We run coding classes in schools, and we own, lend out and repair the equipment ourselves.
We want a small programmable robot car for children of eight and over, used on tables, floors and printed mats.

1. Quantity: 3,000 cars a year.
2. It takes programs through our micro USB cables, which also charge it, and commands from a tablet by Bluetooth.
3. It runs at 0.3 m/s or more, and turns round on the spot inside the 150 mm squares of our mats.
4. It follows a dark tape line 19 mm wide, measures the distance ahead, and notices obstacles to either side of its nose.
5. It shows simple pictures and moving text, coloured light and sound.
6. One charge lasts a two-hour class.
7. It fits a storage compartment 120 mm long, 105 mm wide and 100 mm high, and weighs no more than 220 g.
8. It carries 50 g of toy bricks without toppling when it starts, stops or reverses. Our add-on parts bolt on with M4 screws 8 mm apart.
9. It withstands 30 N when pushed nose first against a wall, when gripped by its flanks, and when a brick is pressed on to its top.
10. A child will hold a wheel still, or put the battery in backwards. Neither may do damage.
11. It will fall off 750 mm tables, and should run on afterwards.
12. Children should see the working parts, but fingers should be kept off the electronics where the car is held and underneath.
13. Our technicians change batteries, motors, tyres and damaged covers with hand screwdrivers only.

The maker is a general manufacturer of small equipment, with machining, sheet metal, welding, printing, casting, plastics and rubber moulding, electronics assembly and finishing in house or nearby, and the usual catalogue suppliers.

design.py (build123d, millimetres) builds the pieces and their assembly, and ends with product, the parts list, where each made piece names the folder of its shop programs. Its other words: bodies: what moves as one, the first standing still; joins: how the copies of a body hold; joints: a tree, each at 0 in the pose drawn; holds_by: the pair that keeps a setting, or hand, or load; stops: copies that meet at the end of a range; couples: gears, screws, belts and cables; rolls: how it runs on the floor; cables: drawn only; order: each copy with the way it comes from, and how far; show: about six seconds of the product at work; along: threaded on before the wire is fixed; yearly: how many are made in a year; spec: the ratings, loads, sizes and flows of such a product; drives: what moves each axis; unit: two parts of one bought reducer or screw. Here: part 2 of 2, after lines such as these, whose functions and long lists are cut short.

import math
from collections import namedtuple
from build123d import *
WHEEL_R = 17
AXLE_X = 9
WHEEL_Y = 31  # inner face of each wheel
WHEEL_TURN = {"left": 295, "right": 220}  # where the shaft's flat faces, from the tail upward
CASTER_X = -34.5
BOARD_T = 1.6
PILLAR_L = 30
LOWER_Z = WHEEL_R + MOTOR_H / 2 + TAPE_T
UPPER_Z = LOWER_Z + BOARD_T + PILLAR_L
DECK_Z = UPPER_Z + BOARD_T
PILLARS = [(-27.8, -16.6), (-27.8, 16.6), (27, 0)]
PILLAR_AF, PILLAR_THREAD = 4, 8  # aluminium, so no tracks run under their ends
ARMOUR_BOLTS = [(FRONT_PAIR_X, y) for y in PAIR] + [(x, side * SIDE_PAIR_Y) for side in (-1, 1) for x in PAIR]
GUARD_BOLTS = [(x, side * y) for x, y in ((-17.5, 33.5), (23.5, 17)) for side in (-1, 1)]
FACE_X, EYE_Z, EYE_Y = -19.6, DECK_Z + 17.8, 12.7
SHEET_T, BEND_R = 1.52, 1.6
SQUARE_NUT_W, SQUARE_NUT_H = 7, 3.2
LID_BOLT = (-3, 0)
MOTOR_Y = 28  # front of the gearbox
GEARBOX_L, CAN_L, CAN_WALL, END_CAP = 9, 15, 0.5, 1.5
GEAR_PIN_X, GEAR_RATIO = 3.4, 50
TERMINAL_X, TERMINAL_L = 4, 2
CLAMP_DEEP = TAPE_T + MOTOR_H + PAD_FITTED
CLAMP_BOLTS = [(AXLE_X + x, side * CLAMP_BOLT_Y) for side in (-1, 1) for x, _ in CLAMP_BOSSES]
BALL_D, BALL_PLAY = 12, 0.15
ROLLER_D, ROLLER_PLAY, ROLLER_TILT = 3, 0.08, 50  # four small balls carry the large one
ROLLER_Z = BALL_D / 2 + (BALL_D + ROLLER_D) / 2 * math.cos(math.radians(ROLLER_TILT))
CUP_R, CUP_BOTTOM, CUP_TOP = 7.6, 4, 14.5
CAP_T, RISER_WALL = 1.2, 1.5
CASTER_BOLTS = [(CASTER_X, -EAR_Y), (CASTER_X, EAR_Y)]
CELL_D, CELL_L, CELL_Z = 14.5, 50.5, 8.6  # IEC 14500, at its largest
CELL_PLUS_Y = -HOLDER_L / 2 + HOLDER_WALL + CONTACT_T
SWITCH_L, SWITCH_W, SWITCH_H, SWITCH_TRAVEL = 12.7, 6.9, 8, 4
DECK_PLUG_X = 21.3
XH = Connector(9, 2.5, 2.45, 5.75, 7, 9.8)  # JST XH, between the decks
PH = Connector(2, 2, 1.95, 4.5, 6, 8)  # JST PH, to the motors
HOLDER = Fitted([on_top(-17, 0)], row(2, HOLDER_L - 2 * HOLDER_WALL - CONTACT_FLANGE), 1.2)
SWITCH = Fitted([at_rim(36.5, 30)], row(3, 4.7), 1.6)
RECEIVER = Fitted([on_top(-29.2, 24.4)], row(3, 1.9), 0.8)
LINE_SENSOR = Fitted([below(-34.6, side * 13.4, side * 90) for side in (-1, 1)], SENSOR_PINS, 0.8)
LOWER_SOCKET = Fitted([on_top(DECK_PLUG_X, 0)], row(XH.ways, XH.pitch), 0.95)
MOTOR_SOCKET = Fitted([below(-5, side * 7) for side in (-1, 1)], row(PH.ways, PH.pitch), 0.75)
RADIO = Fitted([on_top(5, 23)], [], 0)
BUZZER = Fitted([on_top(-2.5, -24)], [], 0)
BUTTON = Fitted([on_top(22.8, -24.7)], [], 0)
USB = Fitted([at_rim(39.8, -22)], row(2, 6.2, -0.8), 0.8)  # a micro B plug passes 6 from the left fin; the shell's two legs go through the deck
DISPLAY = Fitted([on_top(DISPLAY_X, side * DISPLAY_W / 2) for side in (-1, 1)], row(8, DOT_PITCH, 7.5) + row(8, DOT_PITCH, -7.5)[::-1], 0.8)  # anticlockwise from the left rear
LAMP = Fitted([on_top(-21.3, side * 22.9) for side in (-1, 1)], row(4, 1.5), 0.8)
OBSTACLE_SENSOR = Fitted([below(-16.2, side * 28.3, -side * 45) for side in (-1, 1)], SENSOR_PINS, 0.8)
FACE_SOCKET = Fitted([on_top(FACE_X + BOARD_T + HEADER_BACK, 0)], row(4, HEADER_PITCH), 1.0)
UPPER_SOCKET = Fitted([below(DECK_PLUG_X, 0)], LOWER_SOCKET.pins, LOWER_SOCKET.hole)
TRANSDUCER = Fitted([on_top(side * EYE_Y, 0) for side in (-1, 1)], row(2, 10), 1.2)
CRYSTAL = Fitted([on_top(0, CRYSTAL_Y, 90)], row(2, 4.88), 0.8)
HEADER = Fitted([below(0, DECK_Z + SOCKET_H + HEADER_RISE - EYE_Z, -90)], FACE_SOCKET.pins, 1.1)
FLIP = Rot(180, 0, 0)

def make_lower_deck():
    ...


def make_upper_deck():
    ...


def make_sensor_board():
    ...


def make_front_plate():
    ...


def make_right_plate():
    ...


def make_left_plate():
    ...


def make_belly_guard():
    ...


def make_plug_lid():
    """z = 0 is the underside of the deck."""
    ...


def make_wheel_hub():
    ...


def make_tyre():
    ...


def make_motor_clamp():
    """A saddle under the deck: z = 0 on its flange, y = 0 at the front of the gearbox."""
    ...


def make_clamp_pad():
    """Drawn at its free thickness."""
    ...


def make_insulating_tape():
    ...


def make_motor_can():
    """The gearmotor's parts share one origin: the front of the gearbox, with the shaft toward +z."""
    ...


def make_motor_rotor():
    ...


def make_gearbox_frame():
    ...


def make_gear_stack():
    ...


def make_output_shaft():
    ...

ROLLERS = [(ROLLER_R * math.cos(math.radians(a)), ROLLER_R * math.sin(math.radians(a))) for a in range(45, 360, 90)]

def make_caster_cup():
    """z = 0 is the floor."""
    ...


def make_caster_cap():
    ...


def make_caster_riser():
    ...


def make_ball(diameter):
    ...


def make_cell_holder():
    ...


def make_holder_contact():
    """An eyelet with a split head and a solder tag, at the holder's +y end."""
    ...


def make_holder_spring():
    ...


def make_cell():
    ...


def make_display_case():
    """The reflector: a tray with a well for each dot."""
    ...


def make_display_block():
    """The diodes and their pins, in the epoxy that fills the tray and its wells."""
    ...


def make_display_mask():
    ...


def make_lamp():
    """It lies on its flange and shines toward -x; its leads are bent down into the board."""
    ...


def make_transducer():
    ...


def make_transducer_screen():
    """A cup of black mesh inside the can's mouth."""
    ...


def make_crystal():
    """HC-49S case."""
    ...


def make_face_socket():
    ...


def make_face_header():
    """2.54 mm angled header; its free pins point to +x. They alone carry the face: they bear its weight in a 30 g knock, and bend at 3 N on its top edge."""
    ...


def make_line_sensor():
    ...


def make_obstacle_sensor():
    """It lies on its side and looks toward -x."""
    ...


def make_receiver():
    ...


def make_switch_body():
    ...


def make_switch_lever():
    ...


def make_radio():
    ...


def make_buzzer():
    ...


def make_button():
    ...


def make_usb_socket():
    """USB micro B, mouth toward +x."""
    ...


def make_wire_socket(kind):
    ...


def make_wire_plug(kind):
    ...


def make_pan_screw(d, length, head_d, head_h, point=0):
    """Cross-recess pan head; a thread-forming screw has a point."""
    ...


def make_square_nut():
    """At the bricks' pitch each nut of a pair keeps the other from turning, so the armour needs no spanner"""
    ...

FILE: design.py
def make_pillar():
    with BuildPart() as pillar:
        with BuildSketch():
            RegularPolygon(PILLAR_AF / 2, 6, major_radius=False, rotation=90)
        extrude(amount=PILLAR_L)
        with Locations((0, 0, 0), (0, 0, PILLAR_L)):
            Cylinder(1, 2 * PILLAR_THREAD, mode=Mode.SUBTRACT)
    return pillar.part


# ---------------------------------------------------------------- places in the car

LOWER = Pos(0, 0, LOWER_Z)
UPPER = Pos(0, 0, UPPER_Z)
FACE = Plane((FACE_X + BOARD_T, 0, EYE_Z), (0, -1, 0), (-1, 0, 0)).location
CASTER = Pos(CASTER_X, 0, 0)
CELL_BAY = LOWER * HOLDER.places[0]
SIDES = {"left": -1, "right": 1}
MOTORS = [Plane((AXLE_X, side * MOTOR_Y, WHEEL_R), (1, 0, 0), (0, side, 0)).location for side in SIDES.values()]
SADDLES = [Location((AXLE_X, side * MOTOR_Y, LOWER_Z), (0, 0, 90 - 90 * side)) for side in SIDES.values()]
SHAFTS = [motor * Rot(0, 0, -side * WHEEL_TURN[name] - 90) for motor, (name, side) in zip(MOTORS, SIDES.items())]
WHEELS = [shaft * Pos(0, 0, WHEEL_Y - MOTOR_Y) for shaft in SHAFTS]

if __name__ == "__main__":
    hub, tyre, clamp, pad, tape = make_wheel_hub(), make_tyre(), make_motor_clamp(), make_clamp_pad(), make_insulating_tape()
    can, rotor, gearbox, gear_stack, shaft = make_motor_can(), make_motor_rotor(), make_gearbox_frame(), make_gear_stack(), make_output_shaft()
    roller, pillar, contact = make_ball(ROLLER_D), make_pillar(), make_holder_contact()
    display, case, mask, lamp = make_display_block(), make_display_case(), make_display_mask(), make_lamp()
    transducer, screen = make_transducer(), make_transducer_screen()
    line_sensor, obstacle_sensor = make_line_sensor(), make_obstacle_sensor()
    deck_socket, deck_plug, motor_socket, motor_plug = make_wire_socket(XH), make_wire_plug(XH), make_wire_socket(PH), make_wire_plug(PH)
    deck_screw, clamp_screw, caster_screw = make_pan_screw(2, 6, 4, 1.6), make_pan_screw(2.2, 9.5, 4.2, 1.8, 1.8), make_pan_screw(2.2, 16, 4.2, 1.8, 1.8)
    guard_screw, armour_screw, armour_nut = make_pan_screw(2.6, 6.5, 4.9, 2.2, 2.1), make_pan_screw(4, 8, 7, 2.6), make_square_nut()
    deck_ends = [LOWER * LOWER_SOCKET.places[0], UPPER * UPPER_SOCKET.places[0]]
    assembly = Compound(children=[
        LOWER * make_lower_deck(),  # Lower deck-1
        UPPER * make_upper_deck(),  # Upper deck-1
        FACE * make_sensor_board(),  # Sensor board-1
        Pos(0, 0, DECK_Z) * make_front_plate(),  # Front plate-1
        Pos(0, 0, DECK_Z) * make_left_plate(),  # Left plate-1
        Pos(0, 0, DECK_Z) * make_right_plate(),  # Right plate-1
        LOWER * make_belly_guard(),  # Belly guard-1
        LOWER * make_plug_lid(),  # Plug lid-1
        *[place * hub for place in WHEELS],  # Wheel hub
        *[place * tyre for place in WHEELS],  # Tyre
        *[place * clamp for place in SADDLES],  # Motor clamp
        *[place * Pos(0, -GEARBOX_L - 1, -CLAMP_DEEP) * pad for place in SADDLES],  # Clamp pad
        *[place * tape for place in SADDLES],  # Insulating tape
        *[place * can for place in MOTORS],  # Motor can
        *[place * rotor for place in MOTORS],  # Motor rotor
        *[place * gearbox for place in MOTORS],  # Gearbox frame
        *[place * Pos(x, 0, 0) * gear_stack for place in MOTORS for x in (-GEAR_PIN_X, GEAR_PIN_X)],  # Gear stack
        *[place * shaft for place in SHAFTS],  # Output shaft
        CASTER * make_caster_cup(),  # Caster cup-1
        CASTER * Pos(0, 0, CUP_TOP) * make_caster_cap(),  # Caster cap-1
        CASTER * Pos(0, 0, CUP_TOP + CAP_T) * make_caster_riser(),  # Caster riser-1
        CASTER * Pos(0, 0, BALL_D / 2) * make_ball(BALL_D),  # Caster ball-1
        *[CASTER * Pos(x, y, ROLLER_Z) * roller for x, y in ROLLERS],  # Bearing ball
        CELL_BAY * make_cell_holder(),  # Cell holder-1
        *[CELL_BAY * Rot(0, 0, turn) * contact for turn in (180, 0)],  # Holder contact
        CELL_BAY * Location((0, CELL_PLUS_Y + CELL_L, CELL_Z), (-90, 0, 0)) * make_holder_spring(),  # Holder spring-1
        CELL_BAY * Location((0, CELL_PLUS_Y + CELL_L, CELL_Z), (90, 0, 0)) * make_cell(),  # Cell-1
        LOWER * SWITCH.places[0] * make_switch_body(),  # Power switch-1
        LOWER * SWITCH.places[0] * make_switch_lever(),  # Switch lever-1
        LOWER * RECEIVER.places[0] * make_receiver(),  # Infrared receiver-1
        LOWER * RADIO.places[0] * make_radio(),  # Bluetooth module-1
        LOWER * BUZZER.places[0] * make_buzzer(),  # Buzzer-1
        LOWER * BUTTON.places[0] * make_button(),  # Push button-1
        LOWER * USB.places[0] * make_usb_socket(),  # USB socket-1
        *[LOWER * place * line_sensor for place in LINE_SENSOR.places],  # Line sensor
        *[LOWER * place * motor_socket for place in MOTOR_SOCKET.places],  # Motor socket
        *[LOWER * place * motor_plug for place in MOTOR_SOCKET.places],  # Motor plug
        *[place * deck_socket for place in deck_ends],  # Deck socket
        *[place * deck_plug for place in deck_ends],  # Deck plug
        *[UPPER * place * display for place in DISPLAY.places],  # Display block
        *[UPPER * place * case for place in DISPLAY.places],  # Display case
        *[UPPER * place * mask for place in DISPLAY.places],  # Display mask
        *[UPPER * place * lamp for place in LAMP.places],  # Lamp
        *[UPPER * place * obstacle_sensor for place in OBSTACLE_SENSOR.places],  # Obstacle sensor
        UPPER * FACE_SOCKET.places[0] * make_face_socket(),  # Face socket-1
        FACE * HEADER.places[0] * make_face_header(),  # Face header-1
        FACE * CRYSTAL.places[0] * make_crystal(),  # Crystal-1
        *[FACE * place * transducer for place in TRANSDUCER.places],  # Transducer
        *[FACE * place * screen for place in TRANSDUCER.places],  # Transducer screen
        *[Pos(x, y, LOWER_Z + BOARD_T) * pillar for x, y in PILLARS],  # Pillar
        *[Pos(x, y, LOWER_Z) * FLIP * deck_screw for x, y in PILLARS],  # Deck screw
        *[Pos(x, y, DECK_Z) * deck_screw for x, y in PILLARS],  # Deck screw
        *[Pos(x, y, LOWER_Z + BOARD_T) * clamp_screw for x, y in CLAMP_BOLTS + [LID_BOLT]],  # Clamp screw
        *[Pos(x, y, LOWER_Z + BOARD_T) * caster_screw for x, y in CASTER_BOLTS],  # Caster screw
        *[Pos(x, y, LOWER_Z + BOARD_T) * guard_screw for x, y in GUARD_BOLTS],  # Guard screw
        *[Pos(x, y, DECK_Z + SHEET_T) * armour_screw for x, y in ARMOUR_BOLTS],  # Armour screw
        *[Pos(x, y, UPPER_Z) * FLIP * armour_nut for x, y in ARMOUR_BOLTS],  # Armour nut
    ])


# ---------------------------------------------------------------- the product


def copies(piece, *numbers):
    return [f"{piece}-{n}" for n in numbers]


def put(names, way, travel):
    return {"put": names, "from": way, "travel": travel}


def point(place, x=0, y=0, z=0):
    return [round(v, 2) for v in (place * Pos(x, y, z)).position]


def deck_wire(y, finish):
    """One way of the flat cable, in a slack loop behind the cell."""
    low, high = LOWER_Z + BOARD_T + XH.plug, UPPER_Z - XH.plug
    middle = (low + high) / 2
    way = [((DECK_PLUG_X, low - 1), (0, 1)), ((DECK_PLUG_X - 5, middle - 1.2), (-1, 0)), ((3, middle - 5.5), (-1, 0)), ((-3, middle), (0, 1)),
           ((3, middle + 5.5), (1, 0)), ((DECK_PLUG_X - 5, middle + 1.2), (1, 0)), ((DECK_PLUG_X, high + 1), (0, 1))]
    gather = [1, 0.9, 0.55, 0.5, 0.55, 0.9, 1]  # the ways are split at the plugs and lie together between them
    return {"d": 1.1, "finish": finish, "through": [["frame", [x, round(y * g, 2), z], [dx, 0, dz]] for ((x, z), (dx, dz)), g in zip(way, gather)]}


def motor_lead(side, pole, finish):
    """From a motor's terminal, down and forward to its plug."""
    terminal_x, terminal_y = AXLE_X + pole * TERMINAL_X, side * (MOTOR_Y - GEARBOX_L - CAN_L - TERMINAL_L / 2 - 0.4)
    plug_x, plug_y, plug_z = point(LOWER * MOTOR_SOCKET.places[side > 0], 0, side * pole * PH.pitch / 2, PH.plug - 1)
    return {"d": 0.8, "finish": finish, "through": [["frame", [terminal_x, terminal_y, WHEEL_R - 0.75], [0, 0, -1]],
                                                    ["frame", [(terminal_x + plug_x) / 2, (terminal_y + plug_y) / 2, 9.5 - pole], [-1, 0, 0]],
                                                    ["frame", [plug_x, plug_y, plug_z], [0, 0, 1]]]}


ABOVE, BENEATH, AHEAD, BEHIND = [0, 0, 1], [0, 0, -1], [-1, 0, 0], [1, 0, 0]
GEARMOTOR = "N20 gear motor 3 V with spur gearbox 50:1, 200 rpm, 0.6 A at stall, 9 mm D shaft"
BALL_CASTER = "miniature ball caster, 12 mm steel ball on four 3 mm balls in a nylon cup, two ears 15 apart"
INFRARED_PAIR = "reflective infrared pair in a black twin holder, 3 mm emitter SFH 4341 and 3 mm phototransistor SFH 309 FA, both 12 degrees"
CELL_HOLDER = "cell holder 1 x 14500 with clip, spring and solder pins"
SLIDE_SWITCH = "slide switch SPDT 3 A, 12.7 x 6.9, 4 mm travel"
DOT_MATRIX = "LED dot matrix 788BS, 8 x 8 red, 20 x 20"
ULTRASONIC = "ultrasonic transducer 40 kHz, 16 mm"
LOWER_TOP_PARTS = ["Infrared receiver-1", "Bluetooth module-1", "Buzzer-1", "Push button-1", "USB socket-1", "Deck socket-1"]
LOWER_BOTTOM_PARTS = copies("Line sensor", 1, 2) + copies("Motor socket", 1, 2)
UPPER_BOTTOM_PARTS = copies("Obstacle sensor", 1, 2) + ["Deck socket-2"]
MOTOR_PARTS = {n: [f"Motor can-{n}", f"Motor rotor-{n}", f"Gearbox frame-{n}", f"Output shaft-{n}", *copies("Gear stack", 2 * n - 1, 2 * n)] for n in (1, 2)}

product = {
    "name": "Armoured two-deck programmable robot car",
    "yearly": 3000,
    "pieces": {
        "Lower deck": {"folder": "lower_deck", "material": "FR4", "finish": "white plastic"},
        "Upper deck": {"folder": "upper_deck", "material": "FR4", "finish": "white plastic"},
        "Sensor board": {"folder": "sensor_board", "material": "FR4", "finish": "white plastic"},
        "Front plate": {"folder": "front_plate", "material": "aluminium 5052-H32", "finish": "white paint"},
        "Left plate": {"folder": "left_plate", "material": "aluminium 5052-H32", "finish": "white paint"},
        "Right plate": {"folder": "right_plate", "material": "aluminium 5052-H32", "finish": "white paint"},
        "Belly guard": {"folder": "belly_guard", "material": "ABS", "finish": "black plastic"},
        "Plug lid": {"folder": "plug_lid", "material": "ABS", "finish": "black plastic"},
        "Wheel hub": {"folder": "wheel_hub", "material": "PA6", "finish": "white plastic"},
        "Tyre": {"folder": "tyre", "material": "rubber NR", "finish": "black rubber"},
        "Motor clamp": {"folder": "motor_clamp", "material": "ABS", "finish": "white plastic"},
        "Caster riser": {"folder": "caster_riser", "material": "ABS", "finish": "black plastic"},
        "Motor can": {"bought": GEARMOTOR, "material": "steel", "finish": "zinc steel", "grams": 3.6},
        "Motor rotor": {"bought": GEARMOTOR, "material": "steel", "finish": "copper", "grams": 1.9},
        "Gearbox frame": {"bought": GEARMOTOR, "material": "brass", "finish": "brass", "grams": 2.4},
        "Gear stack": {"bought": GEARMOTOR, "material": "steel", "finish": "steel", "grams": 0.5},
        "Output shaft": {"bought": GEARMOTOR, "material": "steel", "finish": "steel", "grams": 1.1},
        "Insulating tape": {"bought": "self-adhesive polyester insulating tape 12 x 24, 0.2 thick", "material": "PET", "finish": "white plastic", "grams": 0.08},
        "Clamp pad": {"bought": "self-adhesive firm polyurethane foam pad 6 x 9, 1.5 thick", "material": "foam", "finish": "black rubber", "grams": 0.03},
        "Caster cup": {"bought": BALL_CASTER, "material": "PA6", "finish": "white plastic", "grams": 0.9},
        "Caster cap": {"bought": BALL_CASTER, "material": "PA6", "finish": "white plastic", "grams": 0.4},
        "Caster ball": {"bought": BALL_CASTER, "material": "steel", "finish": "chrome", "grams": 7.1},
        "Bearing ball": {"bought": BALL_CASTER, "material": "steel", "finish": "chrome", "grams": 0.11},
        "Cell holder": {"bought": CELL_HOLDER, "material": "PP", "finish": "black plastic", "grams": 4},
        "Holder contact": {"bought": CELL_HOLDER, "material": "brass", "finish": "brass", "grams": 0.25},
        "Holder spring": {"bought": CELL_HOLDER, "material": "spring steel", "finish": "nickel", "grams": 0.2},
        "Cell": {"bought": "lithium-ion cell 14500, 3.7 V 1200 mAh", "material": "steel", "finish": "black plastic", "grams": 20},
        "Power switch": {"bought": SLIDE_SWITCH, "material": "PA6", "finish": "black plastic", "grams": 1.4},
        "Switch lever": {"bought": SLIDE_SWITCH, "material": "acetal (POM)", "finish": "black plastic", "grams": 0.2},
        "Infrared receiver": {"bought": "infrared receiver 38 kHz, 5 V, domed 5 mm case", "material": "epoxy", "finish": "black plastic", "grams": 0.3},
        "Bluetooth module": {"bought": "Bluetooth 4.0 serial module 2 to 3.6 V, 22 x 11", "material": "FR4", "finish": "#1f6b45 plastic", "grams": 0.7},
        "Buzzer": {"bought": "magnetic buzzer 5 V, 9 x 5, surface mount", "material": "PBT", "finish": "black plastic", "grams": 0.7},
        "Push button": {"bought": "tact switch 6 x 3.6, surface mount", "material": "PA6", "finish": "#e6e0cc plastic", "grams": 0.1},
        "USB socket": {"bought": "USB micro B socket 5 V, surface mount, with two through-hole shell legs", "material": "stainless steel", "finish": "nickel", "grams": 0.25},
        "Line sensor": {"bought": f"{INFRARED_PAIR}, straight leads in one row", "material": "PC", "finish": "black plastic", "grams": 0.6},
        "Obstacle sensor": {"bought": f"{INFRARED_PAIR}, leads at a right angle in one row", "material": "PC", "finish": "black plastic", "grams": 0.6},
        "Motor socket": {"bought": "JST PH header, 2 ways, 2 A", "material": "PA6", "finish": "white plastic", "grams": 0.12},
        "Motor plug": {"bought": "JST PH plug, 2 ways, with two 28 AWG leads", "material": "PA6", "finish": "white plastic", "grams": 0.3},
        "Deck socket": {"bought": "JST XH header, 9 ways, 3 A", "material": "PA6", "finish": "white plastic", "grams": 0.8},
        "Deck plug": {"bought": "JST XH plug, 9 ways, with half of the flat cable", "material": "PA6", "finish": "white plastic", "grams": 1.5},
        "Display block": {"bought": DOT_MATRIX, "material": "epoxy", "finish": "#858080 plastic", "grams": 2.2},
        "Display case": {"bought": DOT_MATRIX, "material": "PBT", "finish": "#e8dedc plastic", "grams": 1.1},
        "Display mask": {"bought": DOT_MATRIX, "material": "PET", "finish": "black plastic", "grams": 0.05},
        "Lamp": {"bought": "addressable RGB LED 8 mm, diffused, 5 V 0.2 W", "material": "epoxy", "finish": "#e4e4e8 plastic", "grams": 1.2},
        "Face socket": {"bought": "socket strip, 4 ways at 2.54 mm, 8.5 mm high", "material": "PBT", "finish": "black plastic", "grams": 0.3},
        "Face header": {"bought": "right-angle pin strip, 4 ways at 2.54 mm, bar on the free pins", "material": "brass", "finish": "black plastic", "grams": 0.3},
        "Crystal": {"bought": "quartz crystal 8 MHz, HC-49S", "material": "steel", "finish": "chrome", "grams": 0.5},
        "Transducer": {"bought": ULTRASONIC, "material": "aluminium", "finish": "aluminium", "grams": 2},
        "Transducer screen": {"bought": ULTRASONIC, "material": "PA6", "finish": "black plastic", "grams": 0.1},
        "Pillar": {"bought": "hexagon standoff M2 x 30, female-female, 4 across flats, aluminium", "material": "aluminium", "finish": "aluminium", "grams": 1,
                   "threads": [{"male": False, "d": 2, "pitch": 0.4, "from": [0, 0, z], "to": [0, 0, abs(z - PILLAR_THREAD)]} for z in (0, PILLAR_L)]},
        "Deck screw": {"bought": "ISO7045 M2x6", "finish": "chrome"},
        "Clamp screw": {"bought": "TAPPING 2.2x9.5"},
        "Caster screw": {"bought": "TAPPING 2.2x16"},
        "Guard screw": {"bought": "TAPPING 2.6x6.5"},
        "Armour screw": {"bought": "cross-recess pan head screw JIS B 1111 M4 x 8, bright plated", "material": "steel", "finish": "chrome", "grams": 1.4,
                         "threads": [{"male": True, "d": 4, "pitch": 0.7, "from": [0, 0, 0], "to": [0, 0, -8]}]},
        "Armour nut": {"bought": "square nut M4, 7 x 7 x 3.2, zinc plated", "material": "steel", "finish": "zinc steel", "grams": 0.9,
                       "threads": [{"male": False, "d": 4, "pitch": 0.7, "from": [0, 0, 0], "to": [0, 0, SQUARE_NUT_H]}]},
    },
    "bodies": {
        "frame": ["Lower deck-1"],
        **{f"{name} wheel": [f"Output shaft-{n}", f"Wheel hub-{n}", f"Tyre-{n}"] for n, name in enumerate(SIDES, 1)},
        **{f"{name} rotor": [f"Motor rotor-{n}"] for n, name in enumerate(SIDES, 1)},
        "ball": ["Caster ball-1"],
        "lever": ["Switch lever-1"],
    },
    "joins": [
        *[[part, "Lower deck-1", "solder"] for part in LOWER_TOP_PARTS + LOWER_BOTTOM_PARTS + copies("Holder contact", 1, 2) + ["Power switch-1"]],
        *[[part, "Upper deck-1", "solder"] for part in UPPER_BOTTOM_PARTS + copies("Display block", 1, 2) + copies("Lamp", 1, 2) + ["Face socket-1"]],
        *[[part, "Sensor board-1", "solder"] for part in copies("Transducer", 1, 2) + ["Crystal-1", "Face header-1"]],
        ["Face header-1", "Face socket-1", "press"],  # plugged in: contact springs hold it, and a hand pulls it out
        ["Cell-1", "Cell holder-1", "snap"],
        ["Holder spring-1", "Holder contact-2", "crimp"],
        *[[f"Display {part}-{n}", f"Display case-{n}", "glue"] for part in ("block", "mask") for n in (1, 2)],  # the epoxy is cast in the case, and the mask is its ink
        *[[f"Insulating tape-{n}", "Lower deck-1", "glue"] for n in (1, 2)],
        *[[f"Clamp pad-{n}", f"Motor clamp-{n}", "glue"] for n in (1, 2)],
        *[[f"{kind} plug-{n}", f"{kind} socket-{n}", "press"] for kind in ("Deck", "Motor") for n in (1, 2)],  # plugged in, and held by a friction latch
        *[[f"Wheel hub-{n}", f"Output shaft-{n}", "press"] for n in (1, 2)],
        *[[f"Tyre-{n}", f"Wheel hub-{n}", "press"] for n in (1, 2)],  # stretched over the rim's bead
    ],
    "joints": [
        *[{"name": f"{name} wheel", "type": "hinge", "on": "frame", "moves": f"{name} wheel", "at": [AXLE_X, side * MOTOR_Y, WHEEL_R], "axis": [0, -1, 0]} for name, side in SIDES.items()],
        *[{"name": f"{name} rotor", "type": "hinge", "on": "frame", "moves": f"{name} rotor", "at": [AXLE_X, side * (MOTOR_Y - GEARBOX_L), WHEEL_R], "axis": [0, -1, 0]} for name, side in SIDES.items()],
        {"name": "caster", "type": "ball", "on": "frame", "moves": "ball", "at": [CASTER_X, 0, BALL_D / 2], "axis": [0, -1, 0]},
        {"name": "power", "type": "slide", "on": "frame", "moves": "lever", "at": point(LOWER * SWITCH.places[0], z=SWITCH_H),
         "axis": list(Plane(SWITCH.places[0]).y_dir), "range": [0, SWITCH_TRAVEL], "holds_by": ["Switch lever-1", "Power switch-1"]},
    ],
    "stops": [{"joint": "power", "at": at, "between": ["Switch lever-1", "Power switch-1"]} for at in (0, SWITCH_TRAVEL)],
    "couples": [{"follows": f"{name} rotor", "drive": f"{name} wheel", "ratio": GEAR_RATIO, "between": [f"Motor rotor-{n}", f"Output shaft-{n}"], "unit": True} for n, name in enumerate(SIDES, 1)],
    "drives": [{"joint": f"{name} wheel", "by": [f"Motor can-{n}", f"Output shaft-{n}"], "rated": 0.015, "peak": 0.06, "speed": 1200, "brake": False} for n, name in enumerate(SIDES, 1)],
    "rolls": {"along": AHEAD, "wheels": [["left wheel", "Tyre-1"], ["right wheel", "Tyre-2"], ["caster.turn", "Caster ball-1"]]},
    # Rails:
    #   VBUS  5 V from the USB socket, 0.43 A as a rule and 0.445 A with everything lit, as the controller pauses the charger before the sum passes 0.5 A: the charger (0.28 A, with a thermistor) and, through a diode, the +5V rail.
    #         It stops the step-up converter, so the car is programmed with the switch off and the charge ends with it on.
    #         A TVS array just behind the socket clamps it and both data lines.
    #   VBAT  3.7 V from the cell through its protection circuit, a 2 A resettable fuse, a reverse-cell switch and the power switch, which stops both drives.
    #         Running: 0.30 A for the motors at their rated torque and 0.21 A for the step-up converter, so 90% of 1200 mAh lasts 2.1 hours. At most 1.9 A, for the seconds of a stall.
    #   +5V   from the step-up converter (2 A diode, 2.9 A coil) behind a 0.75 A resettable fuse. In mA, running and at most: display, at half its current, 32 and 175, lamps 27 and 80,
    #         obstacle emitters 2 and 72, buzzer 0 and 30, line emitters and their lamps 28, controller, serial bridge and receiver 20, sensor face 15, radio 10: 134 and 430.
    #   +3V0  10 mA from a regulator on +5V: the Bluetooth module.
    # Loads:
    #   right and left motor: bridges A and B of the AT8833 (exposed pad, 1 A each), by two leads and a 2 A plug each. Sense resistors limit each to its 0.6 A,
    #   and a resettable fuse in one lead (holds 0.25 A, trips at 0.5) cuts a motor that stays stalled.
    #   The drives' figures are those at the motors' 3 V, which the bridges give by pulsing. There is no brake or encoder.
    #   line sensors, 10 mA: two analogue inputs, which see about 4.3 V between white and no echo at their 15 mm; the comparator on the nose lights their lamps.
    #   obstacle sensors, 36 mA while the trigger line is high: two analogue inputs, read lit and dark. The armour returns 0.4 V, a white wall 75 mm ahead of it 0.13 V more.
    #   receiver, button and buzzer: the controller; radio and serial bridge: its one serial input, by two diodes.
    #   flat cable, nine ways: +5V, ground, display data, display clock, lamp data, trigger, echo, left and right obstacle sensor.
    #   sensor face: +5V, trigger, echo and ground by its header; a diode and two resistors let it bear being plugged in backwards.
    "cables": [
        *[deck_wire(y, "#c0485a plastic" if n % 2 else "white plastic") for n, (_, y) in enumerate(LOWER_SOCKET.pins)],
        *[motor_lead(side, pole, finish) for side in SIDES.values() for pole, finish in ((1, "red plastic"), (-1, "black plastic"))],
    ],
    "order": [
        {"put": ["Lower deck-1"]},
        put(LOWER_TOP_PARTS, ABOVE, 15),
        put(["Power switch-1", "Switch lever-1"], ABOVE, 15),
        put(["Cell holder-1", "Holder spring-1", *copies("Holder contact", 1, 2)], ABOVE, 20),
        put(LOWER_BOTTOM_PARTS, BENEATH, 15),
        {"group": "caster", "steps": [{"put": ["Caster cup-1", "Caster cap-1", "Caster ball-1", *copies("Bearing ball", 1, 2, 3, 4)]}, put(["Caster riser-1"], ABOVE, 10)]},
        put(["@caster"], BENEATH, 20),
        put(copies("Caster screw", 1, 2), ABOVE, 30),
        put(copies("Pillar", 1, 2, 3), ABOVE, 20),
        put(copies("Deck screw", 1, 2, 3), BENEATH, 25),
        put(["Belly guard-1"], BENEATH, 25),
        put(copies("Guard screw", 1, 2, 3, 4), ABOVE, 30),
        put(copies("Insulating tape", 1, 2), BENEATH, 20),
        *[step for n, name in enumerate(SIDES, 1) for step in (
            {"group": f"{name} drive", "steps": [{"put": [f"Motor clamp-{n}"]}, put([f"Clamp pad-{n}"], ABOVE, 15), put(MOTOR_PARTS[n], ABOVE, 15)]},
            put([f"@{name} drive"], BENEATH, 25))],
        put(copies("Clamp screw", 1, 2, 3, 4), ABOVE, 30),
        put(copies("Motor plug", 1, 2), BENEATH, 20),
        put(["Plug lid-1"], BENEATH, 25),
        put(["Clamp screw-5"], ABOVE, 30),
        *[step for n, (name, side) in enumerate(SIDES.items(), 1) for step in (
            {"group": f"{name} wheel", "steps": [{"put": [f"Wheel hub-{n}"]}, put([f"Tyre-{n}"], [0, side, 0], 10)]},
            put([f"@{name} wheel"], [0, side, 0], 15))],
        put(["Cell-1"], ABOVE, 35),  # it is charged in place; to change it or a motor, the face is unplugged and the upper deck's three screws come out
        put(["Deck plug-1"], ABOVE, 30),  # both plugs are on one cable, whose loop lets the upper deck lift 45; they are put in apart
        {"group": "top", "steps": [
            {"put": ["Upper deck-1"]},
            *[put([f"Display block-{n}", f"Display case-{n}", f"Display mask-{n}"], ABOVE, 12) for n in (1, 2)],
            put(copies("Lamp", 1, 2) + ["Face socket-1"], ABOVE, 15),
            put(UPPER_BOTTOM_PARTS, BENEATH, 15),
            put(["Deck plug-2"], BENEATH, 12),
            *[step for plate, first in (("Left", 3), ("Right", 5), ("Front", 1)) for step in (
                put([f"{plate} plate-1"], ABOVE, 50),
                put(copies("Armour screw", first, first + 1), ABOVE, 15),
                put(copies("Armour nut", first, first + 1), BENEATH, 35))]]},
        put(["@top"], ABOVE, 45),
        put(copies("Deck screw", 4, 5, 6), ABOVE, 20),
        {"group": "face", "steps": [
            {"put": ["Sensor board-1"]},
            *[put([f"Transducer-{n}", f"Transducer screen-{n}"], AHEAD, 15) for n in (1, 2)],
            put(["Crystal-1"], AHEAD, 15),
            put(["Face header-1"], BEHIND, 10)]},
        put(["@face"], ABOVE, 20),
    ],
    "show": [
        {"move": {"power": SWITCH_TRAVEL}, "seconds": 0.5},
        {"light": True, "seconds": 0.5},
        {"move": {"roll": 160}, "seconds": 2},
        {"move": {"roll": 100}, "seconds": 1},
        {"move": {"roll": 0}, "seconds": 1.5},
    ],
    "spec": {
        "grams": 200,
        "size": [None, None, 85],
        "volts": 3.7,
        "run_hours": 2,
        "loads": [{"on": "Front plate-1", "newtons": 30, "way": BEHIND},  # it runs into a wall
                  {"on": "Left plate-1", "newtons": 30, "way": [0, 1, 0]},  # a hand picks it up by the flanks
                  {"on": "Upper deck-1", "newtons": 30, "way": BENEATH}],  # a child presses a brick on to the deck
    },
}
